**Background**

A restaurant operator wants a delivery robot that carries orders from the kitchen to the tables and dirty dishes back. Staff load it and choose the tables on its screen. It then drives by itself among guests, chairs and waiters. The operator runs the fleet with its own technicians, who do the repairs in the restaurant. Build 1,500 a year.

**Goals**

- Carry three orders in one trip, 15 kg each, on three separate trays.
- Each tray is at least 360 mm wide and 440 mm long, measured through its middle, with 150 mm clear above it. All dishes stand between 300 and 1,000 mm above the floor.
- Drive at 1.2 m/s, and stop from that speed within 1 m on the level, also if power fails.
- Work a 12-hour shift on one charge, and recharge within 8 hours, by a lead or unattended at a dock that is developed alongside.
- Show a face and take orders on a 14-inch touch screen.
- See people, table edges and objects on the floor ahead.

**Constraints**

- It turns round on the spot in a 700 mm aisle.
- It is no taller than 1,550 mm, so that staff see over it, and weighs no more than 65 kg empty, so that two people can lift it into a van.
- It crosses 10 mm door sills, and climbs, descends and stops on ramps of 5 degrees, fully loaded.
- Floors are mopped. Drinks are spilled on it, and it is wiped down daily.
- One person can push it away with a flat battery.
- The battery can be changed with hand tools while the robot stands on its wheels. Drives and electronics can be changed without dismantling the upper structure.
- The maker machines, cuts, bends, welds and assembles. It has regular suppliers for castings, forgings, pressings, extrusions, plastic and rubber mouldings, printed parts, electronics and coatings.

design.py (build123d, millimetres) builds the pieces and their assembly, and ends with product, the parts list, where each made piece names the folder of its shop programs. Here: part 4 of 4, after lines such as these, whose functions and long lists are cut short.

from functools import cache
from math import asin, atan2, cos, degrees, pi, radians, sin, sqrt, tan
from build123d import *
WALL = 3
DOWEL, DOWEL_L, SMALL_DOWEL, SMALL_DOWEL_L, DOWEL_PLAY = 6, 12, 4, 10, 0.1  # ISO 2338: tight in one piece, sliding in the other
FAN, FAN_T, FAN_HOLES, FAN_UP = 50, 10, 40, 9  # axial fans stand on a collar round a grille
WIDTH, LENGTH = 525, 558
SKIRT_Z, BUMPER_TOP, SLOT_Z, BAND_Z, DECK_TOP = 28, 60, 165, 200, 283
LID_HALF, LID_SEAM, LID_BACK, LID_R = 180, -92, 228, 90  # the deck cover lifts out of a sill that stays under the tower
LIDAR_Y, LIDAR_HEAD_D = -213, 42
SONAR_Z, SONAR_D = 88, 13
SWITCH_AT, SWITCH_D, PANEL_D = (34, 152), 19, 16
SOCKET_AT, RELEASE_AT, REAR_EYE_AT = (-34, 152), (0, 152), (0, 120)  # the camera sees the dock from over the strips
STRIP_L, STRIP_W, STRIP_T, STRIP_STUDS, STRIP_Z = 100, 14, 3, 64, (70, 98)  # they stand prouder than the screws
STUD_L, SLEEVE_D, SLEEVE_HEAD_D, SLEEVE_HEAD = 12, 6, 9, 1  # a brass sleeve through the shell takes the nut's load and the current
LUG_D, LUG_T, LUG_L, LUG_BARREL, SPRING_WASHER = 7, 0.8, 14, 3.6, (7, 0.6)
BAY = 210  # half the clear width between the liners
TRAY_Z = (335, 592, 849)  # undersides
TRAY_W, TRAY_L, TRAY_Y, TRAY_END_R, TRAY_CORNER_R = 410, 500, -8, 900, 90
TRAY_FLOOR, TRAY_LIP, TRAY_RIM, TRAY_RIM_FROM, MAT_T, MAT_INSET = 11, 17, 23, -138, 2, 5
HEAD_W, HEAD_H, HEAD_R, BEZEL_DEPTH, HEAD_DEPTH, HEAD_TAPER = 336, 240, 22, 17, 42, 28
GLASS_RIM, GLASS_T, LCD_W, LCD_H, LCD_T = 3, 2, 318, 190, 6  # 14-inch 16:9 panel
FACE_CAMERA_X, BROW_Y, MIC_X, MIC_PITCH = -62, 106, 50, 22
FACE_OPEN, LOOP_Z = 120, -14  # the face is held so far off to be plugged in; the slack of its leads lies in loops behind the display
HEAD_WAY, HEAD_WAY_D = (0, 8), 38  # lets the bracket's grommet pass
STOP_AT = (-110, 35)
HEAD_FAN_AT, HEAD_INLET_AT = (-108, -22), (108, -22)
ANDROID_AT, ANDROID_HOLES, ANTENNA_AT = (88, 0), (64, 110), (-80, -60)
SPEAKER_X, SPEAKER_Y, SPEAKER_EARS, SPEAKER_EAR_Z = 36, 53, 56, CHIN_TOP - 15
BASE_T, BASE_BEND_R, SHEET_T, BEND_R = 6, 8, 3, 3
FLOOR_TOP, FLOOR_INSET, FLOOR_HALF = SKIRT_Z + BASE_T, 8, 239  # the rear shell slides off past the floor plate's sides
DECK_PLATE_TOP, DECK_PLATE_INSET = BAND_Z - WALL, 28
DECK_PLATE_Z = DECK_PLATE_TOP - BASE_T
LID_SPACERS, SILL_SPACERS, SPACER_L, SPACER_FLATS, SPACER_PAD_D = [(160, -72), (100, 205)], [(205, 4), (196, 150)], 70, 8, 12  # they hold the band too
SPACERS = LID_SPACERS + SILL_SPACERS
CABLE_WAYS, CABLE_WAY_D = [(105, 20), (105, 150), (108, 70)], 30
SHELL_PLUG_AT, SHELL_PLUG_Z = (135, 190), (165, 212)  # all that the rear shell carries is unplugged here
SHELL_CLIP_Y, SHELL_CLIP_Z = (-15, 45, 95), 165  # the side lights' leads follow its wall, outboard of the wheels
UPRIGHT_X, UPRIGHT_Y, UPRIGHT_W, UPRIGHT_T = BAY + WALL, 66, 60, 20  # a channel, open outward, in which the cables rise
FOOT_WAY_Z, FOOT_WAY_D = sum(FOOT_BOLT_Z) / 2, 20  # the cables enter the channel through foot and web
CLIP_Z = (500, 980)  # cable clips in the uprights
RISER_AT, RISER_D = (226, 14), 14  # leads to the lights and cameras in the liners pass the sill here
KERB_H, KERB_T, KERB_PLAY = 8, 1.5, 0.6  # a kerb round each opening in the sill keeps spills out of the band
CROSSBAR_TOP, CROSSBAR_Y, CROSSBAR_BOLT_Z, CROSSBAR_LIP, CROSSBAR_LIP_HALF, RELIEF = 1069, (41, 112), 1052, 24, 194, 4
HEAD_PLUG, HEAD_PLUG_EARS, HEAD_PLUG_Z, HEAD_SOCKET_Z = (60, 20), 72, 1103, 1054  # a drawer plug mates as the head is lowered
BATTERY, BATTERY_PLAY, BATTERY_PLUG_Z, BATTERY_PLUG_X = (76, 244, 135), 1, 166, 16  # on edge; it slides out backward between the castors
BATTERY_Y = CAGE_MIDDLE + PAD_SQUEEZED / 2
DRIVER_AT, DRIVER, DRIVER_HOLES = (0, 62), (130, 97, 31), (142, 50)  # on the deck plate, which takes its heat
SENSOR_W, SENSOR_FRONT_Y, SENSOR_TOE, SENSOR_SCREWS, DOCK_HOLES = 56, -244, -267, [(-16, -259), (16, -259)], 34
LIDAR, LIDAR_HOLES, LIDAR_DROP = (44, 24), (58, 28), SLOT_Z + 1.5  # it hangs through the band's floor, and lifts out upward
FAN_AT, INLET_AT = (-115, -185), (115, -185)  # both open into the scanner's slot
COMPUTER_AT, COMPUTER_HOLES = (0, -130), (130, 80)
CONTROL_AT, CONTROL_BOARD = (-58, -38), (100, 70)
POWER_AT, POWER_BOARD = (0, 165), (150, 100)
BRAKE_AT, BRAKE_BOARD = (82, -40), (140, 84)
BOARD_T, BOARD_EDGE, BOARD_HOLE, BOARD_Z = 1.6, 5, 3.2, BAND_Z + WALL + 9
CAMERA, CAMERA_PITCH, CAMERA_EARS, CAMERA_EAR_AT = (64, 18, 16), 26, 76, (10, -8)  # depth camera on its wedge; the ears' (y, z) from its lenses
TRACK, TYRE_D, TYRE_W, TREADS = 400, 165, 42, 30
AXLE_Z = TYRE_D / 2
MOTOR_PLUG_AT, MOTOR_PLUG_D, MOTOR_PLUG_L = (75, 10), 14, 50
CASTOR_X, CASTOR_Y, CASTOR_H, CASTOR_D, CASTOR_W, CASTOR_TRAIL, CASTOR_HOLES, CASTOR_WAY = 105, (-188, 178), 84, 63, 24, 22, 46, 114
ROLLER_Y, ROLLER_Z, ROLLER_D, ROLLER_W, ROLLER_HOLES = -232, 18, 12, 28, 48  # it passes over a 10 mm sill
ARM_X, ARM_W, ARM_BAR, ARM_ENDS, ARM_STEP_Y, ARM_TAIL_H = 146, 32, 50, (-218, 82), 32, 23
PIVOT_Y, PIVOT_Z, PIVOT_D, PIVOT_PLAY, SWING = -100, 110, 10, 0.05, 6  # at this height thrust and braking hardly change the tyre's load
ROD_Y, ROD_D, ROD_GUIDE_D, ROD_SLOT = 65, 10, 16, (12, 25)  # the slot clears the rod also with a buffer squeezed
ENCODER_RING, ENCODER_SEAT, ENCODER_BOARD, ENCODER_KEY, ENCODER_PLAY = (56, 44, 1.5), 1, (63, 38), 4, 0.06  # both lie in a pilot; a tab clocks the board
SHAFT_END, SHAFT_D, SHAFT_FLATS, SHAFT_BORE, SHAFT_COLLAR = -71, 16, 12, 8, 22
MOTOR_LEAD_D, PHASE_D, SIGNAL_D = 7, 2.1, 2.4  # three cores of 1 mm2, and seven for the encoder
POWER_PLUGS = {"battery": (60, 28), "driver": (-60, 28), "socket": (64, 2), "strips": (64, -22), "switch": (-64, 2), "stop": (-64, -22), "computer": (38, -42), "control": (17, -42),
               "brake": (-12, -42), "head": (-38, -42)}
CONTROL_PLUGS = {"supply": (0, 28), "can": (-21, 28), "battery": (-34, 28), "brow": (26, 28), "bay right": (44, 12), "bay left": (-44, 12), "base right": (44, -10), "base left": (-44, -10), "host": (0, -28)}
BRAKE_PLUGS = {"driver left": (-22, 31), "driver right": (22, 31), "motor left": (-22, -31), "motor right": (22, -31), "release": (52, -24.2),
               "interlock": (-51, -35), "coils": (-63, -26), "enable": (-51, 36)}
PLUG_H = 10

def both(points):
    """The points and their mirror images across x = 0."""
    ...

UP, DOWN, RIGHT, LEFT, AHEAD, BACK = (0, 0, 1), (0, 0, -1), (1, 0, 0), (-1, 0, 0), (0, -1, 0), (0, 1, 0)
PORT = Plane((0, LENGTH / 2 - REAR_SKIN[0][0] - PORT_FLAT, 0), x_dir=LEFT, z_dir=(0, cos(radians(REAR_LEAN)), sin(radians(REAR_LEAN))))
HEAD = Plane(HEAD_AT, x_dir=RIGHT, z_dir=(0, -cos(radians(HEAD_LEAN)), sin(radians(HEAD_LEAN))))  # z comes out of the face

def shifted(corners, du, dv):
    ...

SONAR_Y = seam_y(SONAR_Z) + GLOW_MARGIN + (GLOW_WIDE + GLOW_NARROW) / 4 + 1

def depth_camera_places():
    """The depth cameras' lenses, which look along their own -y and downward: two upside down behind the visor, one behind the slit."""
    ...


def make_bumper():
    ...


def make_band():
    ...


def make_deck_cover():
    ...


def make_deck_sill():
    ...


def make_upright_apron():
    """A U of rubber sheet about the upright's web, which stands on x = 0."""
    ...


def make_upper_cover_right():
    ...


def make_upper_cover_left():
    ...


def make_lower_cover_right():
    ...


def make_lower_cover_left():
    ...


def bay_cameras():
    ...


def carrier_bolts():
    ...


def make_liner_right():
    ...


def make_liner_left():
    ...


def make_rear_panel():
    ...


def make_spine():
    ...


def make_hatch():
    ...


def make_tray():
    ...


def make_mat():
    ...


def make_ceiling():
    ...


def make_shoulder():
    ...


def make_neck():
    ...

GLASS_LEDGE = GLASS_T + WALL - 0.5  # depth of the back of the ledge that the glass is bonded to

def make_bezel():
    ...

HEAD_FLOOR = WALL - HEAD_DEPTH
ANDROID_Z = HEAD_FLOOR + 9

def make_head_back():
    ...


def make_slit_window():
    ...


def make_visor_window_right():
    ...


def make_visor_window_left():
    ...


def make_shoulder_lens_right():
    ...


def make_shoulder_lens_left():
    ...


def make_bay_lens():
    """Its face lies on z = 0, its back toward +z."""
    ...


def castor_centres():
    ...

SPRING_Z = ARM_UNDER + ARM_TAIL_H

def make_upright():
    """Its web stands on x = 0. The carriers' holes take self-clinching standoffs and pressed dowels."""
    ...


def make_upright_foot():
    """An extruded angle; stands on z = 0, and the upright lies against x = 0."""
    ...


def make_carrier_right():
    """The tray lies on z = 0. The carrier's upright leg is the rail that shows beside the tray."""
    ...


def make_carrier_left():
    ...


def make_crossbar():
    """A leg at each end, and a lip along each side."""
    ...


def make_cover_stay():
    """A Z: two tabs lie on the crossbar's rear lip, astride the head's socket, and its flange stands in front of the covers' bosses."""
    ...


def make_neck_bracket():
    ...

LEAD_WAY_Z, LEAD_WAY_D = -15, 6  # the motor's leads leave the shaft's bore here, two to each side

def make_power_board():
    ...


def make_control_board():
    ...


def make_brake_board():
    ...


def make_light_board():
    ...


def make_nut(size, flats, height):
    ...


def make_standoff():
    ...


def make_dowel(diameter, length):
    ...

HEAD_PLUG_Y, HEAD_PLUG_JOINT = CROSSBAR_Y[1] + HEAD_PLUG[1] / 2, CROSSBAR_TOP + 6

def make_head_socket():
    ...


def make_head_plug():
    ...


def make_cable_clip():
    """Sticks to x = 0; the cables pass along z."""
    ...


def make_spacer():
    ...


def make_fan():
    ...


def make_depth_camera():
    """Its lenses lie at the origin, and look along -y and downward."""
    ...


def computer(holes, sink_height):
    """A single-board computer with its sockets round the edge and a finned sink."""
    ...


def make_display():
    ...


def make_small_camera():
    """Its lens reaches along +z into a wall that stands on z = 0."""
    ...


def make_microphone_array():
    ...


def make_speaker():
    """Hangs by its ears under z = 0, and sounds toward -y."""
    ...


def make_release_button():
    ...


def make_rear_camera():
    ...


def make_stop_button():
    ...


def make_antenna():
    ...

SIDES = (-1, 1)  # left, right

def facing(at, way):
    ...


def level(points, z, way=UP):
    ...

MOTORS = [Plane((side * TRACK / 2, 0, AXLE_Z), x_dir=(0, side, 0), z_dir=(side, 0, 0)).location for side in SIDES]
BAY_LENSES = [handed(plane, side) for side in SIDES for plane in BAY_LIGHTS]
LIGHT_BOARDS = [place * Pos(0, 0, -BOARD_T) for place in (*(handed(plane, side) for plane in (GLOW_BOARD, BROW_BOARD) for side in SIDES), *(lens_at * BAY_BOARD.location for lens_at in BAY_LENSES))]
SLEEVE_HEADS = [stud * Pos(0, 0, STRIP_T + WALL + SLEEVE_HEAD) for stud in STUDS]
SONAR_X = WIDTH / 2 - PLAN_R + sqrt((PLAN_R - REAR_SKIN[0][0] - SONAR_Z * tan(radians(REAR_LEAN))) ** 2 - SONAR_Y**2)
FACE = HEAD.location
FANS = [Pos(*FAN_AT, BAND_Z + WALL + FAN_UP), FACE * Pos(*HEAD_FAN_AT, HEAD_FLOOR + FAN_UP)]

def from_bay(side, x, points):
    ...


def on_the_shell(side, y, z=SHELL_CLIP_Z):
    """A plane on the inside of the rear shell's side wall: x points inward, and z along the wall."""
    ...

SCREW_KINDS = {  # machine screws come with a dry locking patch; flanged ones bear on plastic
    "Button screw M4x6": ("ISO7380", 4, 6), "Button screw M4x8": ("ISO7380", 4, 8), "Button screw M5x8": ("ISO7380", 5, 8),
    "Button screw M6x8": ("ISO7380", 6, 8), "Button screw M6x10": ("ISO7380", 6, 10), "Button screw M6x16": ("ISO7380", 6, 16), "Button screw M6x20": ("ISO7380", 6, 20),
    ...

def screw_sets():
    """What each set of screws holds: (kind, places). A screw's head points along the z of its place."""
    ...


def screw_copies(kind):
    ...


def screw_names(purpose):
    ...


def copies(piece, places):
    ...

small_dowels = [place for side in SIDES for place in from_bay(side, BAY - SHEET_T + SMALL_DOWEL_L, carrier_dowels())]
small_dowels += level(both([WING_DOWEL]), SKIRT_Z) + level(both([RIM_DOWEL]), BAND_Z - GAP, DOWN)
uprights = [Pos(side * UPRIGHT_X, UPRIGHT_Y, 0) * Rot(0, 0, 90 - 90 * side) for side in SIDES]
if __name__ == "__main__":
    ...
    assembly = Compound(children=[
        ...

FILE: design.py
        PORT.location * Pos(*RELEASE_AT, 0) * make_release_button(),  # Release button-1
        PORT.location * Pos(*REAR_EYE_AT, 0) * make_rear_camera(),  # Rear camera-1
        *copies(make_nut(PANEL_D, 19, 3), [*(PORT.location * Pos(*at, -WALL - 3) for at in (SOCKET_AT, REAR_EYE_AT)), FACE * Pos(*STOP_AT, HEAD_FLOOR)]),  # Panel nut
        Location() * make_bumper(),  # Bumper-1
        Location() * make_band(),  # Band-1
        Location() * make_slit_window(),  # Slit window-1
        *copies(make_spacer(), level(both(SPACERS), BAND_Z + WALL)),  # Spacer
        Pos(*COMPUTER_AT, BOARD_Z) * computer(COMPUTER_HOLES, 28),  # Navigation computer-1
        Pos(*CONTROL_AT, BOARD_Z) * make_control_board(),  # Control board-1
        Pos(*POWER_AT, BOARD_Z) * make_power_board(),  # Power board-1
        Pos(*BRAKE_AT, BOARD_Z) * make_brake_board(),  # Brake board-1
        *copies(make_fan(), FANS),  # Fan
        *copies(make_depth_camera(), depth_camera_places()),  # Depth camera
        Location() * make_deck_cover(),  # Deck cover-1
        Location() * make_deck_sill(),  # Deck sill-1
        Location() * make_visor_window_left(),  # Visor window left-1
        Location() * make_visor_window_right(),  # Visor window right-1
        *copies(make_upright_foot(), [place * Pos(0, 0, DECK_PLATE_TOP) for place in uprights]),  # Upright foot
        *copies(make_upright(), uprights),  # Upright
        *copies(make_upright_apron(), [place * Pos(0, 0, DECK_TOP + KERB_H) for place in uprights]),  # Upright apron
        *copies(make_standoff(), [place for side in SIDES for place in from_bay(side, UPRIGHT_X + SHEET_T, carrier_bolts())]),  # Standoff
        *copies(make_dowel(SMALL_DOWEL, SMALL_DOWEL_L), small_dowels),  # Small dowel
        *copies(make_cable_clip(), [*(place * Pos(SHEET_T, 0, z) for place in uprights for z in CLIP_Z), *(on_the_shell(side, y).location for side in SIDES for y in SHELL_CLIP_Y)]),  # Cable clip
        Location() * make_liner_left(),  # Liner left-1
        Location() * make_liner_right(),  # Liner right-1
        *copies(make_bay_lens(), BAY_LENSES),  # Bay lens
        *copies(make_light_board(), LIGHT_BOARDS),  # Light board
        *copies(make_small_camera(), [*(facing((BAY + WALL, y, z), LEFT) for y, z in bay_cameras()), FACE * Pos(FACE_CAMERA_X, BROW_Y, -GLASS_LEDGE)]),  # Small camera
        *copies(make_carrier_left(), [Pos(0, 0, z) for z in TRAY_Z]),  # Carrier left
        *copies(make_carrier_right(), [Pos(0, 0, z) for z in TRAY_Z]),  # Carrier right
        *copies(make_tray(), [Pos(0, 0, z) for z in TRAY_Z]),  # Tray
        *copies(make_mat(), [Pos(0, 0, z + TRAY_FLOOR + WALL) for z in TRAY_Z]),  # Mat
        Location() * make_crossbar(),  # Crossbar-1
        Location() * make_cover_stay(),  # Cover stay-1
        Location() * make_head_socket(),  # Head socket-1
        Location() * make_ceiling(),  # Ceiling-1
        Location() * make_rear_panel(),  # Rear panel-1
        Location() * make_lower_cover_left(),  # Lower cover left-1
        Location() * make_lower_cover_right(),  # Lower cover right-1
        Location() * make_upper_cover_left(),  # Upper cover left-1
        Location() * make_upper_cover_right(),  # Upper cover right-1
        Location() * make_hatch(),  # Hatch-1
        Location() * make_spine(),  # Spine-1
        Location() * make_shoulder(),  # Shoulder-1
        Location() * make_shoulder_lens_left(),  # Shoulder lens left-1
        Location() * make_shoulder_lens_right(),  # Shoulder lens right-1
        Location() * make_neck_bracket(),  # Neck bracket-1
        Location() * make_head_plug(),  # Head plug-1
        Location() * make_neck(),  # Neck-1
        *copies(make_speaker(), [Pos(side * SPEAKER_X, SPEAKER_Y, SPEAKER_EAR_Z) for side in SIDES]),  # Speaker
        FACE * make_head_back(),  # Head back-1
        FACE * Pos(*ANDROID_AT, ANDROID_Z) * computer(ANDROID_HOLES, 16),  # Android board-1
        FACE * Pos(*ANTENNA_AT, HEAD_FLOOR) * make_antenna(),  # Antenna-1
        FACE * facing((*STOP_AT, -HEAD_DEPTH), DOWN) * make_stop_button(),  # Stop button-1
        FACE * make_bezel(),  # Bezel-1
        FACE * make_display(),  # Display-1
        FACE * Pos(MIC_X, BROW_Y, -GLASS_LEDGE) * make_microphone_array(),  # Microphone array-1
        *screw_copies("Button screw M4x6"),  # Button screw M4x6
        *screw_copies("Button screw M4x8"),  # Button screw M4x8
        *screw_copies("Button screw M5x8"),  # Button screw M5x8
        *screw_copies("Button screw M6x8"),  # Button screw M6x8
        *screw_copies("Button screw M6x10"),  # Button screw M6x10
        *screw_copies("Button screw M6x16"),  # Button screw M6x16
        *screw_copies("Button screw M6x20"),  # Button screw M6x20
        *screw_copies("Flanged screw M3x5"),  # Flanged screw M3x5
        *screw_copies("Flanged screw M4x12"),  # Flanged screw M4x12
        *screw_copies("Flanged screw M5x12"),  # Flanged screw M5x12
        *screw_copies("Cap screw M3x10"),  # Cap screw M3x10
        *screw_copies("Cap screw M6x25"),  # Cap screw M6x25
        *screw_copies("Pan screw M3x8"),  # Pan screw M3x8
        *screw_copies("Cover screw"),  # Cover screw
        *screw_copies("Board screw"),  # Board screw
        *screw_copies("Fan screw"),  # Fan screw
    ])


# ================================================================ the product
WHITE, GREY, DARK, BLACK, CYAN, SMOKED = "#f3f4f7 plastic", "#4d525a plastic", "#30333a plastic", "#17181b plastic", "#22d3f2 plastic", "#777f9a clear plastic"
HAND = ("left", "right")


def made(material, finish, *names):
    return {name: {"folder": name.lower().replace(" ", "_"), "material": material, "finish": finish} for name in names}


def bought(name, finish, grams, **more):
    return {"bought": name, "finish": finish, "grams": grams, **more}


def thread(male, size, pitch, start, end):
    return {"male": male, "d": size, "pitch": pitch, "from": list(start), "to": list(end)}


def panel_thread(size):
    return [thread(True, size, 1, (0, 0, 0), (0, 0, -12))]


def put(way, travel, *names):
    return {"put": list(names), "from": [round(v, 4) for v in Vector(way)], "travel": travel}


def first(*names):
    return {"put": list(names)}


def drive_in(purpose, travel=0, beyond=None):
    """A set of screws, each along its axis; beyond: the way to where that begins."""
    kind, places = screw_sets()[purpose]
    way = Plane(places[0]).z_dir
    if beyond:
        return {"put": screw_names(purpose), "path": [[round(v, 2) for v in move] for move in (way * travel, beyond)]}
    return put(way, travel or SCREW_KINDS[kind][2] + 2, *screw_names(purpose))


def numbers(name, *counts):
    return [f"{name}-{k}" for k in counts]


def slide_in(up, ahead, *names):
    """From the front of the bay, and then down into its place."""
    return {"put": list(names), "path": [[0, 0, up], [0, -ahead, 0]]}


def hub_motor(k, side):
    out, inward = (side, 0, 0), (-side, 0, 0)
    stator = [first(f"Motor shaft-{k}"), put(DOWN, 8, f"Key-{k}"), put(DOWN, 12, f"Lead bush-{2 * k - 1}"), put(UP, 12, f"Lead bush-{2 * k}"), put(out, 45, f"Stator-{k}"),
              put(inward, 65, f"Encoder board-{k}"), put(inward, 12, f"Lead bung-{k}")]
    cover = [first(f"Motor cover-{k}"), put(out, 25, f"Shaft seal-{k}"), put(out, 18, f"Cover bearing outer ring-{k}", f"Cover bearing inner ring-{k}"), put(out, 8, f"Encoder ring-{k}", f"Cover O-ring-{k}")]
    return {"group": f"motor {k}", "steps": [
        first(f"Motor drum-{k}"), put(inward, 55, f"Drum bearing outer ring-{k}", f"Drum bearing inner ring-{k}"), put(inward, 40, f"Magnet ring-{k}"), put(inward, 50, f"Tyre-{k}"),
        {"group": f"stator {k}", "steps": stator}, put(inward, 55, f"@stator {k}"), {"group": f"cover {k}", "steps": cover}, put(inward, 62, f"@cover {k}"), drive_in(f"motor {k}")]}


def suspension(k, side):
    arm = {"group": f"arm {k}", "steps": [first(f"Suspension arm-{k}"), put(LEFT, 15, f"Bush-{2 * k - 1}"), put(RIGHT, 15, f"Bush-{2 * k}"), put(DOWN, 20, f"Rocker plate-{k}"), drive_in(f"rocker {k}")]}
    rod = {"group": f"rod {k}", "steps": [first(f"Guide rod-{k}"), put(DOWN, 120, f"Buffer-{k + 2}")]}
    return [put(UP, 10, f"Buffer-{k}"), arm, put(UP, 60, f"@arm {k}"), put((side, 0, 0), 60, f"Pivot pin-{k}"), put(UP, 20, f"Pin clip-{k}"), rod, put(UP, 100, f"@rod {k}")]


def pivot_fork(k):
    return {"group": f"fork {k}", "steps": [first(f"Pivot fork-{k}"), put(DOWN, 10, *numbers("Dowel", 2 * k - 1, 2 * k))]}


def battery_cage(k):
    return {"group": f"cage {k}", "steps": [first(f"Battery cage-{k}"), put(BACK, 5, f"Clinch nut-{11 + 2 * k}"), put(AHEAD, 5, f"Clinch nut-{12 + 2 * k}")]}


def castor_bridge(k):
    return {"group": f"bridge {k}", "steps": [first(f"Castor bridge-{k}"), put(UP, 5, *numbers("Clinch nut", *range(4 * k - 3, 4 * k + 1)))]}


def upright(k, side):
    out = (side, 0, 0)
    channel = {"group": f"channel {k}", "steps": [first(f"Upright-{k}"), put(out, 25, *numbers("Standoff", *range(6 * k - 5, 6 * k + 1)), *numbers("Cable clip", 2 * k - 1, 2 * k))]}
    return {"group": f"upright {k}", "steps": [
        first(f"Upright foot-{k}"), put(DOWN, 10, *numbers("Dowel", 4 * k + 1, 4 * k + 2)), put(out, 10, *numbers("Dowel", 4 * k + 3, 4 * k + 4)), channel, put(out, 10, f"@channel {k}"), drive_in(f"upright {k}")]}


def lamp(lens_name, board_number, inward):
    return [put(inward, 12, lens_name), put(inward, 6, f"Light board-{board_number}")]


def liner_unit(k, side):
    out = (side, 0, 0)
    lamps = [step for n in (2 * k - 1, 2 * k) for step in lamp(f"Bay lens-{n}", 4 + n, out)]
    return {"group": f"liner {k}", "steps": [first(f"Liner {HAND[k - 1]}-1"), *lamps, *[put(out, 8, *numbers("Small camera", 1, 2, 3))] * (side > 0)]}

def assembly_order():
    both_sides, port, face = list(enumerate(SIDES, 1)), PORT.z_dir, HEAD.z_dir
    chassis = [
        first("Floor plate-1"), put(UP, 10, *numbers("Small dowel", 13, 14)), *(step for k, _ in both_sides for step in (castor_bridge(k), put(UP, 10, f"@bridge {k}"))), drive_in("bridges"),
        put(UP, 10, "Tail bracket-1", "Tail bracket-2", "Sensor bracket-1"), drive_in("tail brackets"), drive_in("sensor bracket"), put(AHEAD, 10, "Docking camera-1"), drive_in("dock camera"),
        *(step for k, _ in both_sides for step in (pivot_fork(k), put(UP, 10, f"@fork {k}"))), drive_in("forks"), *(step for k, side in both_sides for step in suspension(k, side)),
        put(UP, 10, *numbers("Post", 1, 2, 3, 4), "Motor plug-1", "Motor plug-2", "Battery rail-1", "Battery rail-2"), drive_in("columns below"), put(UP, 110, "Spring-1", "Spring-2"),
        *(step for k, _ in both_sides for step in (battery_cage(k), put(UP, 150, f"@cage {k}"))), drive_in("cages"),
        {"group": "door", "steps": [first("Battery door-1"), put(BACK, 5, "Battery pad-1")]}, put(AHEAD, 20, "@door"), drive_in("door 1"),
        {"group": "deck", "steps": [first("Deck plate-1"), put(UP, 10, *numbers("Small dowel", 15, 16), *numbers("Grommet", *range(1, 7))), put(UP, 35, "Shell plug-1", "Shell plug-2")]}, put(UP, 40, "@deck"), drive_in("columns above")]
    base_covers = [
        {"group": "band", "steps": [first("Band-1"), put(BACK, 8, "Slit window-1")]}, put(UP, 20, "@band"), put(UP, 15, *numbers("Spacer", *range(3, 9))),
        *(step for k, side in both_sides for step in (upright(k, side), put(UP, 90, f"@upright {k}"))), drive_in("toes"), drive_in("heels"), put(UP, 820, "Deck sill-1"), drive_in("deck sill")]
    tower = [
        *(step for k, side in both_sides for step in (
            put((-side, 0, 0), 12, *numbers("Small dowel", *range(6 * k - 5, 6 * k + 1))), put((-side, 0, 0), 30, f"Upright apron-{k}"),
            liner_unit(k, side), put((-side, 0, 0), 30, f"@liner {k}"), put((-side, 0, 0), 10, *numbers(f"Carrier {HAND[k - 1]}", 1, 2, 3)), drive_in(f"carriers {k}"))),
        {"group": "crossbar", "steps": [first("Crossbar-1"), put(RIGHT, 5, *numbers("Clinch nut", 9, 10)), put(LEFT, 5, *numbers("Clinch nut", 11, 12)), put(BACK, 10, "Head socket-1"), drive_in("head socket"),
                                        put(BACK, 30, "Cover stay-1"), drive_in("stay"), put(DOWN, 30, "Ceiling-1"), drive_in("ceiling")]},
        put(UP, 60, "@crossbar"), drive_in("crossbar 1"), drive_in("crossbar 2"),
        put(BACK, 170, "Rear panel-1"),
        *(step for k, side in both_sides for step in (put((side, 0, 0), 220, f"Lower cover {HAND[k - 1]}-1"), put((side, 0, 0), 270, f"Upper cover {HAND[k - 1]}-1"), drive_in(f"covers {k}", 30, (0, -400, 0)))),
        drive_in("cover backs"), put(AHEAD, 30, "Hatch-1"), put(BACK, 30, "Spine-1"), drive_in("hatch"),
        {"group": "shoulder", "steps": [first("Shoulder-1"), *lamp("Shoulder lens left-1", 3, BACK), *lamp("Shoulder lens right-1", 4, BACK)]}, put(UP, 250, "@shoulder"), drive_in("shoulder", 160, (0, -500, 0))]
    head = [
        first("Neck bracket-1"), put(BACK, 10, "Head plug-1"), drive_in("head plug"), {"group": "neck", "steps": [first("Neck-1"), put(DOWN, 60, "Speaker-1", "Speaker-2"), drive_in("speakers")]}, put(UP, 220, "@neck"),
        {"group": "head back", "steps": [first("Head back-1"), put(-face, 30, "Stop button-1"), put(face, 30, "Panel nut-3"), put(face, 30, "Android board-1", "Antenna-1", "Fan-2"), drive_in("android"), drive_in("fan 2")]},
        put(face, 20, "@head back"), drive_in("head"), put(face, 20, "Grommet-7"),
        {"group": "face", "steps": [first("Bezel-1"), put(face, 12, "Display-1"), put(-face, 20, "Small camera-4", "Microphone array-1")]}, put(face, FACE_OPEN, "@face"), drive_in("bezel", 40)]
    head = [{"group": "head", "steps": head}, put(UP, 150, "@head"), drive_in("neck bracket", 60, (0, -500, 0))]
    front = (0, -520, 0)
    from_the_front = [  # these go in, and are changed, with the tower standing; only band and sill need it off
        {"group": "front shell", "steps": [first("Front shell-1"), put(BACK, 12, "Docking window-1")]}, put(AHEAD, 260, "@front shell"), drive_in("shells", 110, front), slide_in(100, 520, "Spacer-1", "Spacer-2"),
        slide_in(115, 520, "Lidar-1"), slide_in(100, 520, "Motor driver-1", "Navigation computer-1", "Control board-1", "Power board-1", "Brake board-1", "Fan-1", *numbers("Depth camera", 1, 2, 3)),
        *(drive_in(name, 110, front) for name in ("driver", "boards", "fan 1", "depth cameras")),
        {"group": "deck cover", "steps": [first("Deck cover-1"), {"put": ["Visor window left-1", "Visor window right-1"], "path": [[0, 7, 0], [0, 0, -40]]}]},
        slide_in(45, 540, "@deck cover"), drive_in("deck cover", 30, front)]
    trays = [step for k in (1, 2, 3) for step in (slide_in(2, 520, f"Tray-{k}"), drive_in(f"tray {k}", 70, front), slide_in(10, 520, f"Mat-{k}"))]
    from_below = [  # these go in, and are changed, through the floor plate with the covers on
        *(step for k, side in both_sides for step in (hub_motor(k, side), put(DOWN, 150, f"@motor {k}"), put(DOWN, 60, f"Axle cap-{k}"), drive_in(f"cap {k}", 75))),
        *(step for k in range(1, 5) for step in (put(DOWN, 70, f"Castor plate-{k}", f"Castor fork-{k}", f"Castor wheel-{k}"), drive_in(f"castor {k}", 95))),
        put(DOWN, 10, "Roller frame-1", "Roller-1"), drive_in("roller"), put(DOWN, 40, "Bumper-1"), drive_in("bumper")]
    from_behind = [  # four screws free the rear shell, and two more the battery, with the robot standing on its wheels
        put(BACK, 400, "Battery-1"), {"put": ["Battery door-2"], "path": [[0, 40, 0], [0, 0, 30], [0, 120, 0]]}, drive_in("door 2"),
        {"group": "strip 1", "steps": [first("Charging strip-1"), put(port, 12, "Strip stud-1", "Strip stud-2")]},
        {"group": "strip 2", "steps": [first("Charging strip-2"), put(port, 12, "Strip stud-3", "Strip stud-4")]},
        {"group": "rear shell", "steps": [
            first("Rear shell-1"), *lamp("Base lens left-1", 1, RIGHT), *lamp("Base lens right-1", 2, LEFT), put(LEFT, 20, "Side sensor-1"), put(RIGHT, 20, "Side sensor-2"),
            put(RIGHT, 15, *numbers("Cable clip", 5, 6, 7)), put(LEFT, 15, *numbers("Cable clip", 8, 9, 10)),
            put(port, 12, "@strip 1"), put(port, 12, "@strip 2"), put(-port, 12, *numbers("Stud sleeve", 1, 2, 3, 4)), put(-port, 8, *numbers("Ring terminal", 1, 2)), put(-port, 8, *numbers("Nut M3", 1, 2, 3, 4)),
            put(port, 35, "Power switch-1", "Charging socket-1", "Release button-1", "Rear camera-1"), put(-port, 30, *numbers("Switch nut", 1, 2), *numbers("Panel nut", 1, 2))]},
        put(BACK, 430, "@rear shell"), drive_in("rear shell")]
    return chassis + base_covers + tower + head + from_the_front + trays + from_below + from_behind


def lead(diameter, corners, finish="black rubber", starts_on="frame", runs_on="frame"):
    """A cable along straight runs between corners, with bends of a little over three diameters."""
    points, radius, through = [Vector(c) for c in corners], 3.2 * diameter, []
    ways = [(b - a).normalized() for a, b in zip(points, points[1:])]
    for corner, come, go in zip(points[1:], ways, ways[1:]):
        reach = radius * tan(radians(come.get_angle(go)) / 2)
        through += [(corner - come * reach, come), (corner + go * reach, go)]
    through = [(points[0], ways[0]), *through, (points[-1], ways[-1])]
    return {"d": diameter, "finish": finish,
            "through": [[runs_on if k > 1 else starts_on, [round(v, 1) for v in at], [round(v, 3) for v in way]] for k, (at, way) in enumerate(through)]}


def harness():
    def rising(at, plugs, name, z, shift=0):
        x, y = at[0] + plugs[name][0], at[1] + plugs[name][1] + shift
        return [(x, y, BOARD_Z + BOARD_T + PLUG_H), (x, y, z)]

    def power(name, z, shift=0):
        return rising(POWER_AT, POWER_PLUGS, name, z, shift)

    def control(name, z, shift=0):
        return rising(CONTROL_AT, CONTROL_PLUGS, name, z, shift)

    def brake(name, z):
        return rising(BRAKE_AT, BRAKE_PLUGS, name, z)

    def host(x, y, z):
        return [(COMPUTER_AT[0] + x, COMPUTER_AT[1] + y, BOARD_Z + 9), (COMPUTER_AT[0] + x, COMPUTER_AT[1] + y, z)]

    def down(way, side, dx, dy, top, bottom):
        return [(side * (CABLE_WAYS[way][0] + dx), CABLE_WAYS[way][1] + dy, z) for z in (top, bottom)]

    def on(plane, *points):
        return [(plane * Pos(point)).position for point in points]

    def driver(side, y, z):
        x = side * (DRIVER[0] / 2 - 7)
        return [(x, DRIVER_AT[1] + y, DECK_PLATE_TOP + DRIVER[2]), (x, DRIVER_AT[1] + y, z)]

    def over_plug(side, dx, dy, z):
        """Down onto the shell's plug."""
        return [(side * (SHELL_PLUG_AT[0] + dx), SHELL_PLUG_AT[1] + dy, height) for height in (z, SHELL_PLUG_Z[1])]

    def under_plug(side, dx, dy, z):
        """From a slack loop up into the shell's plug."""
        return [(side * (SHELL_PLUG_AT[0] + dx), SHELL_PLUG_AT[1] + dy, height) for height in (z, SHELL_PLUG_Z[0])]

    def panel(at, depth, z):
        return on(PORT, (*at, -depth), (*at, -depth - 16), (at[0], z, -depth - 30))

    def from_terminal(place):
        axis = (LUG_BARREL + LUG_T) / 2
        return on(place, (LUG_L, 0, axis), (LUG_L + 12, 0, axis), (LUG_L + 12, 0, 24))

    def along_the_shell(side, up):
        clips = [(on_the_shell(side, y, SHELL_CLIP_Z + up) * Pos(6, 0, 0)).position for y in (SHELL_CLIP_Y[0] - 20, *SHELL_CLIP_Y, SHELL_CLIP_Y[-1] + 50)]
        return [*clips, (side * 185, 200, 115 + up)]

    def up_the_upright(side, lane):
        """Through the foot, and up the channel."""
        x, y = side * (UPRIGHT_X + UPRIGHT_T / 2), UPRIGHT_Y + 4 * lane
        return [(side * 130, y, FOOT_WAY_Z), (x, y, FOOT_WAY_Z), (x, y, CROSSBAR_TOP + 8)]

    def to_the_socket(side, lane):
        y, top = HEAD_PLUG_Y + 4 * lane, CROSSBAR_TOP + 8
        return [*up_the_upright(side, lane), (side * 120, UPRIGHT_Y + 4 * lane, top), (side * 80, y, top), (side * 55, y, CROSSBAR_TOP), (side * HEAD_PLUG[0] / 2, y, CROSSBAR_TOP)]

    def into_the_head(x, y):
        return [(x, HEAD_PLUG_Y + y, HEAD_PLUG_Z + 6), (x, HEAD_PLUG_Y + y, HEAD_PLUG_Z + 30), *on(HEAD, (x, HEAD_WAY[1] + y, -76), (x, HEAD_WAY[1] + y, -24))]

    def service_loop(*corners):
        """From a socket of the Android board, and to and fro behind the display."""
        corners = shifted(corners, *ANDROID_AT)
        return on(HEAD, (*corners[0], ANDROID_Z + 9), *((x, y, LOOP_Z) for x, y in corners))

    def camera_back(k, reach):
        way = Vector(BACK).rotate(Axis.X, CAMERA_PITCH)
        return on(depth_camera_places()[k], way * (CAMERA[1] + reach), way * CAMERA[1])

    def riser(side, dx, dy, z):
        x, y = side * (RISER_AT[0] + dx), RISER_AT[1] + dy
        return [(side * LID_HALF, y, 262), (x, y, 262), (x, y, z)]

    terminal, terminal_z, android = DRIVER[0] / 2 + 2, DECK_PLATE_TOP + 21, ANDROID_AT[0] - ANDROID_HOLES[0] / 2 - 3
    socket_y, (plug_x, plug_y), plug_z = BATTERY_Y + BATTERY[1] / 2 + PLUG_H, MOTOR_PLUG_AT, FLOOR_TOP + MOTOR_PLUG_D / 2 + 1
    lidar_top, fan_side, fan_z = BAND_Z + WALL + 1 + LIDAR[1], FAN_AT[0] + FAN / 2, BAND_Z + WALL + FAN_UP + FAN_T / 2

    def battery(side, top):
        return [*down(1, side, 0, 0, top, BATTERY_PLUG_Z), *((side * x, y, BATTERY_PLUG_Z) for x, y in ((70, 195), (BATTERY_PLUG_X, 195), (BATTERY_PLUG_X, socket_y)))]

    def from_motor_plug(side, shift):
        return [(side * (plug_x - shift), y, plug_z) for y in (plug_y + MOTOR_PLUG_L / 2, CABLE_WAYS[2][1] + shift)]

    leads = [
        lead(7, [*power("battery", 262), *battery(1, 262)], "red rubber"),
        lead(3.5, [*control("battery", 252), *battery(-1, 252)]),
        lead(7, [*power("driver", 262), *driver(-1, 36, 262)[::-1]], "red rubber"),
        lead(3, [*control("can", 239), *driver(-1, -38, 239)[::-1]]),
        lead(3, [*power("brake", 254), *brake("coils", 254)[::-1]]),
        lead(2.5, [*brake("enable", 238), *driver(1, -38, 238)[::-1]], "yellow rubber"),
        lead(4, [*brake("release", 274), *over_plug(1, 6, 8, 274)]),
        lead(2.5, [*brake("interlock", 272), *over_plug(1, 6, -8, 272)]),
        lead(4.5, [*panel(RELEASE_AT, 36, 124), *under_plug(1, 6, 8, 124)]),
        *(part for name, at, depth, side, dx, dy, z in (("switch", SWITCH_AT, 28, -1, -5, 5, 110), ("socket", SOCKET_AT, 22, 1, -2, 8, 116))
          for part in (lead(3.5, [*power(name, 248), *over_plug(side, dx, dy, 248)]), lead(3.5, [*panel(at, depth, z), *under_plug(side, dx, dy, z)]))),
        *(part for end, lug, colour in zip(SIDES, SLEEVE_HEADS[::2], ("black rubber", "red rubber"))
          for part in (lead(2.5, [*power("strips", 242, 2 * end), *over_plug(1, -8, 2 * end, 242)], colour),
                       lead(2.5, [*from_terminal(lug), (STRIP_STUDS / 2, 220, 110 + 2 * end), *under_plug(1, -8, 2 * end, 110 + 2 * end)], colour))),
        lead(3, [*host(64, 24, 258), *over_plug(1, -2, -8, 258)]),
        lead(3, [*panel(REAR_EYE_AT, 22, 102), *under_plug(1, -2, -8, 102)]),
        lead(4, [*power("computer", 256), *host(45, 39, 256)[::-1]]),
        lead(4.5, [*power("control", 244), *control("supply", 244)[::-1]]),
        lead(3, [*control("host", 244), *host(0, 39, 244)[::-1]]),
        lead(4, [*host(15, -39, 246), (15, LIDAR_Y, 246), (15, LIDAR_Y, lidar_top)]),
        lead(2, [*host(-64, -24, 232), (fan_side + 10, FAN_AT[1] + 31, 232), (fan_side + 10, FAN_AT[1] + 12, fan_z), (fan_side, FAN_AT[1] + 12, fan_z)]),
        lead(3, [*host(-64, 24, 252), *down(0, -1, -4, -4, 252, 150), (-76, -30, 140), (-76, -200, 133), (-48, SENSOR_FRONT_Y - 5, 133), (-22, SENSOR_FRONT_Y - 5, 133)]),
        lead(4, [*host(0, -39, 259), *camera_back(2, 30)]),
        lead(4.5, [*power("head", 250), *to_the_socket(-1, -1.5)], "red rubber"),
        lead(4.5, [*into_the_head(-5, -6), *on(HEAD, (android, -10, -24))], "red rubber"),
        *(part for start, lane in ((power("stop", 252), -0.5), (driver(-1, -24, 247), 0.5))
          for part in (lead(3, [*start, *to_the_socket(-1, lane)], "yellow rubber"),
                       lead(3, [*into_the_head(-8, 1 + 4 * lane), *on(HEAD, (STOP_AT[0] + 6.7, STOP_AT[1] + 4 * lane, -22))], "yellow rubber"))),
        lead(4.5, [*host(64, 8, 262), *to_the_socket(1, -1)], "blue rubber"),
        lead(4.5, [*into_the_head(5, -5), *on(HEAD, (android, -2, -24))], "blue rubber"),
        *(lead(3, [*host(64, -6 - 10 * k, 266 - 4 * k), *riser(1, dx, dy, z - 80), (BAY + 23, y + 5, z - 40), (BAY + 23, y + 5, z), (BAY + WALL + 6, y + 5, z)])
          for k, ((y, z), (dx, dy)) in enumerate(zip(bay_cameras(), ((-2.5, 2.5), (2.5, 2.5), (2.5, -2.5))))),
        lead(2, on(HEAD, (android, -32, -24), (HEAD_FAN_AT[0] + FAN / 2, -32, -24))),
        lead(1, [*service_loop((0, -56), (0, -84), (-120, -84), (-120, -70), (-20, -70)), *on(HEAD, (ANDROID_AT[0] - 20, -70, -GLASS_T - LCD_T))]),
        lead(1.5, [*service_loop((-10, 56), (-10, 68), (-220, 68), (-220, 82)), *on(HEAD, (FACE_CAMERA_X, 82, LOOP_Z), (FACE_CAMERA_X, BROW_Y - 7, -GLASS_LEDGE - 5))]),
        lead(1.5, [*service_loop((10, 56), (56, 56), (56, 78), (-70, 78), (-70, 90), (10, 90), (10, BROW_Y)), *on(HEAD, (ANDROID_AT[0] + 10, BROW_Y, -GLASS_LEDGE - 3))]),
        lead(1.5, on(HEAD, (android, -40, -24), (10, -50, -30), (ANTENNA_AT[0] + 45, ANTENNA_AT[1], HEAD_FLOOR + 1.5))),
    ]
    for k, (side, hand) in enumerate(zip(SIDES, HAND)):
        glow, brow, lower, upper = (on(LIGHT_BOARDS[n], (0, 0, -4))[0] for n in (k, 2 + k, 4 + 2 * k, 5 + 2 * k))
        arm = f"{hand} arm"
        leads += [
            *(lead(PHASE_D, on(MOTORS[k], (x, end, SHAFT_END + 30), *((x, end * r, LEAD_WAY_Z + rise) for r, rise in ((1, 0.7), (13, 0.7), (18, 2.2), (30, 2.2)))), colour, arm, arm)
              for x, end, colour in ((-1.1, 1, "yellow rubber"), (1.1, 1, "green rubber"), (-1.2, -1, "blue rubber"))),
            lead(SIGNAL_D, on(MOTORS[k], (1.1, -1, SHAFT_END + 30), (1.1, -1, LEAD_WAY_Z + 0.3), (1.1, -ENCODER_BOARD[1] / 2, LEAD_WAY_Z + 0.3)), starts_on=arm, runs_on=arm),
            lead(MOTOR_LEAD_D, [*on(MOTORS[k], (0, 0, SHAFT_END + 30)), *((side * x, y, z) for x, y, z in (
                (104, 0, AXLE_Z), (104, -52, AXLE_Z), (plug_x, -52, plug_z), (plug_x, plug_y - MOTOR_PLUG_L / 2, plug_z)))], starts_on=arm),
            lead(3, [*from_motor_plug(side, 3), *down(2, side, -5, 3, 100, terminal_z), (side * terminal, CABLE_WAYS[2][1] + 3, terminal_z)]),
            lead(5, [*from_motor_plug(side, -2), *down(2, side, 2, -2, 100, 268), *brake(f"motor {hand}", 268)[::-1]], "yellow rubber"),
            lead(5, [(side * terminal, 52, terminal_z), (side * 100, 52, terminal_z), (side * 100, 20, 245), *brake(f"driver {hand}", 245)[::-1]], "yellow rubber"),
            lead(4, [*host(side * 40, -39, 238), *camera_back(k, 21)]),
            lead(4, [*control(f"base {hand}", 240), *over_plug(side, 6, 0, 240)]),
            lead(2.5, [glow, (glow.X - side, glow.Y + 10, glow.Z + 20), *along_the_shell(side, 2), *under_plug(side, 6, 2, 117)]),
            lead(2.5, [(side * (SONAR_X - 14), SONAR_Y, SONAR_Z), (side * 229.5, SONAR_Y, SONAR_Z), (side * 229.5, SONAR_Y + 25, 105), (side * 243, SONAR_Y + 45, 125), *along_the_shell(side, -2), *under_plug(side, 6, -2, 113)]),
            lead(3, [*control(f"bay {hand}", 256), *riser(side, -2.5, -2.5, 350), (lower.X + 2 * side, lower.Y + 8, lower.Z - 20), lower]),
            lead(3, [lower, (lower.X + 4 * side, lower.Y + 12, lower.Z + 20), (lower.X + 4 * side, 0, 470), (lower.X + 4 * side, upper.Y + 10, upper.Z - 30), upper]),
            lead(3, [*control("brow", 250, 2 * side), *up_the_upright(side, 1.5), (side * 180, UPRIGHT_Y + 8, CROSSBAR_TOP + 7), (brow.X - 12 * side, brow.Y + 3, CROSSBAR_TOP + 3), brow]),
            lead(2, [(side * SPEAKER_X, SPEAKER_Y + 11, SPEAKER_EAR_Z + 4), (side * 54, 78, 1124), (side * 54, 122, 1160), *on(HEAD, (side * 3, HEAD_WAY[1] + 8, -76), (side * 3, HEAD_WAY[1] + 8, -26), (android, 20 + 3 * side, -26))]),
        ]
    return leads


if __name__ == "__main__":
    castor = "swivel plate castor, 63 mm polyurethane wheel, 50 kg"
    roller = "low fixed castor with 12 x 28 polyamide roller"
    motor = "frameless outer-rotor torque motor kit 107 x 22, 27 slots, 30 poles, 24 V 200 W, 7 Nm rated, 15 Nm peak"
    pieces = {
        **made("mild steel S235", "black paint", "Floor plate", "Deck plate", "Battery door", "Castor bridge", "Sensor bracket", "Tail bracket", "Upright", "Crossbar", "Cover stay", "Neck bracket", "Carrier left", "Carrier right"),
        **made("mild steel S235", "zinc steel", "Rocker plate", "Axle cap"),
        **made("steel DC01", "black paint", "Battery cage"),
        **made("aluminium 6061-T6", "aluminium", "Post", "Suspension arm", "Pivot fork", "Upright foot"),
        **made("aluminium A356", "aluminium", "Motor drum", "Motor cover"),
        **made("free-cutting steel 11SMnPb30", "zinc steel", "Guide rod"),
        **made("steel C45", "blackened steel", "Motor shaft", "Pivot pin"),
        **made("spring steel", "zinc steel", "Spring"),
        **made("brass C260", "nickel", "Charging strip"),
        **made("rubber NR", "black rubber", "Tyre"),
        **made("rubber EPDM", "black rubber", "Upright apron"),
        **made("silicone", "#202124 rubber", "Mat"),
        **made("ABS", WHITE, "Front shell", "Band", "Lower cover left", "Lower cover right", "Upper cover left", "Upper cover right", "Spine"),
        **made("ABS", GREY, "Hatch"),
        **made("ABS V0", GREY, "Rear shell"),  # it carries the charging contacts
        **made("ABS", DARK, "Bumper", "Deck cover", "Deck sill", "Shoulder", "Neck"),
        **made("ABS", BLACK, "Liner left", "Liner right", "Ceiling"),
        **made("PC-ABS", BLACK, "Tray"),
        **made("PC-ABS", DARK, "Head back", "Bezel"),
        **made("PC", SMOKED, "Rear panel"),
        **made("PC", BLACK, "Docking window", "Slit window", "Visor window left", "Visor window right"),  # clear to infrared
        **made("PC", CYAN, "Base lens left", "Base lens right", "Shoulder lens left", "Shoulder lens right"),
        **made("PC", "#d8dade plastic", "Bay lens"),
        **made("FR4", "green", "Power board", "Control board", "Brake board", "Light board"),
        **{name: {"bought": f"{kind} {'M' * (kind != 'TAPPING')}{size}x{length}"} for name, (kind, size, length) in SCREW_KINDS.items() if kind != "FLANGED"},
        "Flanged screw M3x5": bought("flanged button head screw M3 x 5", "steel", 0.6, threads=[thread(True, 3, 0.5, (0, 0, 0), (0, 0, -5))]),
        "Flanged screw M4x12": bought("flanged button head screw M4 x 12", "steel", 1.8, threads=[thread(True, 4, 0.7, (0, 0, 0), (0, 0, -12))]),
        "Flanged screw M5x12": bought("flanged button head screw M5 x 12", "steel", 3, threads=[thread(True, 5, 0.8, (0, 0, 0), (0, 0, -12))]),
        "Clinch nut": {"bought": "CLINCH M6"}, "Standoff": {"bought": "STANDOFF M6x6"}, "Cover O-ring": {"bought": "ORING 117x1.5", "material": "rubber NBR"},
        "Key": bought("parallel key DIN 6885 A 6 x 6 x 18", "steel", 5, material="steel C45"),
        "Dowel": {"bought": f"ISO2338 {DOWEL}x{DOWEL_L}"}, "Small dowel": {"bought": f"ISO2338 {SMALL_DOWEL}x{SMALL_DOWEL_L}"},
        "Strip stud": {"bought": f"STUD M3x{STUD_L}"}, "Pin clip": {"bought": "DIN6799 8"},
        "Nut M3": bought("hexagon nut M3 with captive conical spring washer", "zinc steel", 0.5, threads=[thread(False, 3, 0.5, (0, 0, SPRING_WASHER[1]), (0, 0, SPRING_WASHER[1] + 2.4))]),
        "Stud sleeve": bought("headed brass compression limiter for M3, 6 x 3", "brass", 1, material="brass C360"),
        "Ring terminal": bought("crimp ring terminal M3 for 1.5 mm2, tinned copper", "nickel", 0.7, material="copper"),
        "Drum bearing inner ring": {"bought": "BEARING 6002"}, "Drum bearing outer ring": {"bought": "BEARING 6002"},
        "Cover bearing inner ring": {"bought": "BEARING 6003"}, "Cover bearing outer ring": {"bought": "BEARING 6003"},
        "Shaft seal": bought("radial shaft lip seal 17 x 30 x 5", "black rubber", 5, material="rubber NBR"),
        "Stator": bought(motor, "copper", 950), "Magnet ring": bought(motor, "steel", 340),
        "Encoder board": bought("ring encoder kit with three Hall sensors, 4096 counts, 5 V", "green", 12), "Encoder ring": bought("multipole magnet ring 56 x 44 x 1.5", "dark grey plastic", 6),
        "Bush": bought("flanged wrapped bush 10 x 12 x 12, steel-backed PTFE", "bronze", 4),
        "Buffer": bought("hollow rubber buffer 9.6 x 18 x 25", "black rubber", 6, material="rubber"),
        "Grommet": bought("rubber grommet for a 30 mm hole", "black rubber", 4, material="rubber"),
        "Lead bung": bought("rubber sealing bung for an 8 mm bore and a 7 mm cable", "black rubber", 0.3, material="rubber NBR"),
        "Lead bush": bought("silicone cable bush for a 6 mm hole", "white rubber", 0.1, material="silicone"),
        "Motor plug": bought("keyed inline motor plug and socket in a self-adhesive holder, 3 poles of 15 A and 7 for signals", BLACK, 18),
        "Shell plug": bought("keyed bulkhead plug and socket, snap-in for a 30 mm hole, 6 poles of 16 A and 12 for signals", BLACK, 28),
        "Head socket": bought("floating drawer socket with lead-in, 4 poles of 5 A and 12 for signals", BLACK, 22),
        "Head plug": bought("drawer plug with lead-in, 4 poles of 5 A and 12 for signals", BLACK, 26),
        "Fan": bought("axial fan 50 x 50 x 10, 12 V 0.5 W, 15 m3/h", BLACK, 18),
        "Battery rail": bought("self-adhesive nylon slide rail 12 x 8 x 240", BLACK, 26, material="PA6"),
        "Cable clip": bought("self-adhesive nylon cable clip 30 x 12", BLACK, 2),
        "Battery pad": bought("self-adhesive foam pad 60 x 30 x 10", "black rubber", 2, material="foam"),
        "Castor plate": bought(castor, "zinc steel", 140), "Castor fork": bought(castor, "zinc steel", 120), "Castor wheel": bought(castor, "black rubber", 80),
        "Roller frame": bought(roller, "black paint", 30), "Roller": bought(roller, BLACK, 6),
        "Battery": bought("Li-ion battery pack 7S8P 25.2 V 28 Ah, 20 A, 30 A peak, with protection board, thermistor and fuel gauge on CAN", "#23407a plastic", 3600),
        "Motor driver": bought("two-channel hub servo driver 24 V, 2 x 15 A, 30 A peak, CAN, stop and enable inputs", "black paint", 450),
        "Lidar": bought("2D lidar 5 V 2 W, 25 m", BLACK, 110),
        "Docking camera": bought("infrared USB camera module 5 V 1 W", BLACK, 18),
        "Rear camera": bought("infrared USB camera in an M16 barrel, 5 V 1 W", BLACK, 16, threads=panel_thread(PANEL_D)),
        "Depth camera": bought("USB depth camera 5 V 2 W, 58 degrees high, on a 26 degree mount", DARK, 45),
        "Small camera": bought("self-adhesive USB camera module 14 x 14, 5 V 0.5 W", BLACK, 3),
        "Side sensor": bought("infrared distance sensor 13 mm, 5 V 0.1 W", "#10243a plastic", 4),
        "Navigation computer": bought("single-board computer with heat sink and its own fan, 12 V, 9 W mean, 15 W peak", "green", 260),
        "Android board": bought("eight-core Android board with audio amplifier, Wi-Fi and 4G, 12 V, 5 W mean, 10 W peak", "green", 150),
        "Antenna": bought("self-adhesive Wi-Fi and 4G antenna", BLACK, 3),
        "Display": bought("14-inch 1920 x 1080 touch display with cover glass, 12 V 6 W", "#12131c plastic", 780),
        "Microphone array": bought("self-adhesive six-microphone USB array, 5 V 0.5 W", "green", 9),
        "Speaker": bought("box loudspeaker 4 ohm 10 W", BLACK, 45),
        "Spacer": bought("hexagon spacer M4 x 70, 8 across flats, male and female", "nickel", 30, threads=[thread(True, 4, 0.7, (0, 0, 0), (0, 0, -10)), thread(False, 4, 0.7, (0, 0, SPACER_L), (0, 0, SPACER_L - 13))]),
        "Power switch": bought("latching push switch 19 mm, 24 V 5 A", "stainless steel", 22, threads=panel_thread(SWITCH_D)),
        "Charging socket": bought("keyed round socket GX16, 30 V 10 A", "nickel", 16, threads=panel_thread(PANEL_D)),
        "Release button": bought("latching push switch 19 mm, two closed contacts, 24 V 16 A", "stainless steel", 28, threads=panel_thread(SWITCH_D)),
        "Stop button": bought("emergency stop button 16 mm, twist to release, two closed contacts, 24 V 3 A", "#d0201c plastic", 25, threads=panel_thread(PANEL_D)),
        "Switch nut": bought("panel nut M19 x 1", "nickel", 3, threads=[thread(False, SWITCH_D, 1, (0, 0, 0), (0, 0, 3))]),
        "Panel nut": bought("panel nut M16 x 1", "nickel", 3, threads=[thread(False, PANEL_D, 1, (0, 0, 0), (0, 0, 3))]),
    }
    # "glue" is adhesive on tyres, magnets and encoders; windows, lenses, aprons, rear panel, display and all self-adhesive parts are held by tape
    bodies, joints, joins = {"frame": ["Floor plate-1"]}, [], []
    for k, (side, hand) in enumerate(zip(SIDES, HAND), 1):
        arm, wheel = f"{hand} arm", f"{hand} wheel"
        on_arm = ("Suspension arm", "Rocker plate", "Castor plate", "Axle cap", "Motor shaft", "Key", "Lead bung", "Stator", "Encoder board", "Drum bearing inner ring", "Cover bearing inner ring")
        on_wheel = ("Motor drum", "Motor cover", "Magnet ring", "Encoder ring", "Tyre", "Shaft seal", "Cover O-ring", "Drum bearing outer ring", "Cover bearing outer ring")
        bodies[arm] = [*(f"{name}-{k}" for name in on_arm), *numbers("Bush", 2 * k - 1, 2 * k), *numbers("Lead bush", 2 * k - 1, 2 * k),
                       *(screw for purpose in ("cap", "rocker", "castor") for screw in screw_names(f"{purpose} {k}"))]
        bodies[wheel] = [*(f"{name}-{k}" for name in on_wheel), *screw_names(f"motor {k}")]
        joints += [{"name": f"{hand} suspension", "type": "hinge", "on": "frame", "moves": arm, "at": [side * ARM_X, PIVOT_Y, PIVOT_Z], "axis": RIGHT, "range": [-SWING, SWING]},
                   {"name": wheel, "type": "hinge", "on": arm, "moves": wheel, "at": [side * TRACK / 2, 0, AXLE_Z], "axis": RIGHT}]
        joins += [[f"{a}-{k}", f"{b}-{k}", how] for a, b, how in (
            ("Stator", "Motor shaft", "press"), ("Encoder board", "Stator", "glue"),
            ("Drum bearing outer ring", "Motor drum", "press"), ("Cover bearing outer ring", "Motor cover", "press"), ("Shaft seal", "Motor cover", "press"), ("Magnet ring", "Motor drum", "glue"),
            ("Encoder ring", "Motor cover", "glue"), ("Tyre", "Motor drum", "glue"), ("Buffer", "Guide rod", "press"), ("Pin clip", "Pivot pin", "snap"),
            ("Lead bung", "Motor shaft", "press"))]
        joins += [[f"Motor plug-{k}", "Floor plate-1", "glue"], *([f"Cable clip-{n}", f"Upright-{k}", "glue"] for n in (2 * k - 1, 2 * k)),
                  *([f"{name}-{n}", f"Upright-{k}", "press"] for name in ("Standoff", "Small dowel") for n in range(6 * k - 5, 6 * k + 1)),
                  *([f"Dowel-{n}", f"Pivot fork-{k}", "press"] for n in (2 * k - 1, 2 * k)), *([f"Dowel-{4 * k + n}", f"Upright foot-{k}", "press"] for n in (1, 2, 3, 4)),
                  *([f"Lead bush-{n}", f"Motor shaft-{k}", "press"] for n in (2 * k - 1, 2 * k)), *([f"Cable clip-{3 * k + n}", "Rear shell-1", "glue"] for n in (2, 3, 4)),
                  *([f"Clinch nut-{2 * k + n}", f"Battery cage-{k}", "press"] for n in (11, 12)), [f"Battery rail-{k}", "Floor plate-1", "glue"], [f"Shell plug-{k}", "Deck plate-1", "snap"]]
        joins += [[f"Buffer-{k + 2}", f"Guide rod-{k}", "press"], *([f"Bush-{n}", f"Suspension arm-{k}", "press"] for n in (2 * k - 1, 2 * k)),
                  *([f"Strip stud-{n}", f"Charging strip-{k}", "press"] for n in (2 * k - 1, 2 * k)),
                  [f"Base lens {hand}-1", "Rear shell-1", "glue"], [f"Light board-{k}", f"Base lens {hand}-1", "glue"], [f"Side sensor-{k}", f"Base lens {hand}-1", "glue"],
                  [f"Shoulder lens {hand}-1", "Shoulder-1", "glue"], [f"Light board-{k + 2}", f"Shoulder lens {hand}-1", "glue"], [f"Visor window {hand}-1", "Deck cover-1", "glue"],
                  *([f"Bay lens-{n}", f"Liner {hand}-1", "glue"] for n in (2 * k - 1, 2 * k)), *([f"Light board-{n + 4}", f"Bay lens-{n}", "glue"] for n in (2 * k - 1, 2 * k)),
                  ["Rear panel-1", f"Liner {hand}-1", "glue"], [f"Upright apron-{k}", "Deck sill-1", "glue"]]
    joins += [["Battery pad-1", "Battery door-1", "glue"], ["Docking window-1", "Front shell-1", "glue"], ["Slit window-1", "Band-1", "glue"], ["Antenna-1", "Head back-1", "glue"],
              *([name, "Bezel-1", "glue"] for name in ("Display-1", "Small camera-4", "Microphone array-1")),
              *([f"Small camera-{k}", "Liner right-1", "glue"] for k in (1, 2, 3)), *([f"Mat-{k}", f"Tray-{k}", "rests"] for k in (1, 2, 3)),
              *([f"Small dowel-{k}", "Floor plate-1" if k < 15 else "Deck plate-1", "press"] for k in range(13, 17)),
              *([f"Grommet-{k}", "Deck plate-1" if k < 7 else "Neck bracket-1", "snap"] for k in range(1, 8)),
              *([f"Clinch nut-{n + 1}", f"Castor bridge-{n // 4 + 1}" if n < 8 else "Crossbar-1", "press"] for n in range(12))]
    for k, (x, y) in enumerate(castor_centres(), 1):
        bodies[f"castor fork {k}"], bodies[f"castor wheel {k}"] = [f"Castor fork-{k}"], [f"Castor wheel-{k}"]
        joints += [{"name": f"castor swivel {k}", "type": "hinge", "on": f"{HAND[k - 1]} arm" if y < 0 else "frame", "moves": f"castor fork {k}", "at": [x, y, CASTOR_H - 11], "axis": UP},
                   {"name": f"castor wheel {k}", "type": "hinge", "on": f"castor fork {k}", "moves": f"castor wheel {k}", "at": [x, y + CASTOR_TRAIL, CASTOR_D / 2], "axis": RIGHT}]
    bodies["roller"] = ["Roller-1"]
    joints.append({"name": "roller", "type": "hinge", "on": "frame", "moves": "roller", "at": [0, ROLLER_Y, ROLLER_Z], "axis": RIGHT})

    product = {
        "name": "Restaurant delivery robot",
        "yearly": 1500,
        "pieces": pieces,
        "bodies": bodies,
        "joins": joins,
        "joints": joints,
        "stops": [{"joint": f"{hand} suspension", "at": at, "between": [f"Suspension arm-{k}", f"Buffer-{k + 2 * (at > 0)}"]} for k, hand in enumerate(HAND, 1) for at in (-SWING, SWING)],
        "springs": [{"copy": f"Spring-{k}", "from": ["frame", [side * ARM_X, ROD_Y, DECK_PLATE_Z]], "to": [f"{HAND[k - 1]} arm", [side * ARM_X, ROD_Y, SPRING_Z]]} for k, side in enumerate(SIDES, 1)],
        "drives": [{"joint": f"{hand} wheel", "by": [f"Stator-{k}", f"Magnet ring-{k}"], "rated": 7, "peak": 15, "speed": 834} for k, hand in enumerate(HAND, 1)],
        "rolls": {"along": AHEAD, "wheels": [*([f"{hand} wheel", f"Tyre-{k}"] for k, hand in enumerate(HAND, 1)), *([f"castor wheel {k}", f"Castor wheel-{k}"] for k in range(1, 5))]},
        "tools": [{"on": f"Tray-{k}", "at": [0, TRAY_Y, z + TRAY_FLOOR + WALL + MAT_T], "payload_kg": 15} for k, z in enumerate(TRAY_Z, 1)],
        "carries": [{"on": [f"Tray-{k}"], "newtons": 150} for k in (1, 2, 3)],

        # Rails
        #   25.2 V, 20 A (30 A peak): battery, through a 30 A fuse and the stop relay, to the motor driver. Each hub motor's inline plug gets its three
        #     phases (15 A peak) by way of the brake board, and the 5 V of its Hall sensors and encoder straight from the driver.
        #     The driver speeds up at 0.7 m/s2 at most, stops on a ramp of 1.2 m/s2 (1 s and 0.6 m, within the rated 7 Nm on the level), and holds.
        #     The rear castors would stay down to 2.4 m/s2 with rated loads centred on any trays, and to 1.3 with all three set 100 ahead.
        #   25.2 V, 4 A: through a 5 A fuse and the power switch to the three converters, the relays' coils and the stop button's first contact, which
        #     precharges the driver through 15 ohms and feeds a timer. Its second contact opens the driver's stop input: the driver brakes at once, and
        #     takes no command to move. The timer cuts the drives 1.8 to 3 s later; the computers run on.
        #     Only if the driver needs current to hold the robot on a slope, and only while both wheels stand still, the control board puts that cut
        #     off with a train of pulses. Any movement, or a controller that hangs, ends them, and they can't close the relay again.
        #   The relay closes only while the control board enables it: after a reset on the screen, and once the driver's bus has been seen to fall
        #     (no welded contact) and to precharge. A live plug in the charging socket blocks that in hardware.
        #   Brake board: with the stop relay, or with any loss of supply, it opens the driver's enable input, and then six 16 A relays change the phases
        #     over from the driver to a rectifier and 0.68 ohms: 6 A a motor and 140 N at 1.2 m/s. The resistor is bridged 2 s later. A contact that
        #     sticks at rest shows as an open phase, and the driver won't start. The hub motors have no friction brake, so without power the laden
        #     robot creeps at 0.3 m/s on 5 degrees. The release button latches, opens that circuit and the coils' feed, and needs no battery.
        #   12 V, 3 A, twice: navigation computer and the base's fan; Android board, which feeds display, face camera, microphones, speakers, antenna
        #     and the head's fan. The head's supply, data and both stop circuits pass the drawer plug.
        #   5 V, 1.5 A: control board, which feeds the eight light boards and both side sensors through resettable fuses, commands the driver and reads
        #     the battery's gauge over CAN, and senses the driver's bus, the stop button, the socket and the strips.
        #   5 V over USB from the navigation computer: lidar, three depth cameras, two docking cameras (front to find the dock, rear to back onto it), three tray cameras.
        #   29.4 V, 6 A: from the socket or the dock's strips, through two diodes each and a 7.5 A fuse, to the battery; the strips are dead until docked.
        # Mean watts over a shift: computers 14, display 6, lidar and depth cameras 8, other cameras and sensors 3, fans 1, dimmed lights and sound 3;
        #   through the converters that is 39; relays 4, driver 3, and 11 for travelling a third of the time make 57. The pack holds 706 Wh.
        # A lead of several cores, supply and return together, is drawn as one cable, without the plugs that go into sockets
        "cables": harness(),
        "order": assembly_order(),
        "show": [{"light": True, "seconds": 0.5}, {"move": {"roll": 900}, "seconds": 2.5},
                 {"move": {f"castor swivel {k}": 180 for k in range(1, 5)}, "seconds": 0.8}, {"move": {"roll": 0}, "seconds": 2.5}],
        "spec": {"size": [WIDTH, LENGTH, 1375], "grams": 57000, "volts": 25.2, "watts": 57, "run_hours": 12},
    }
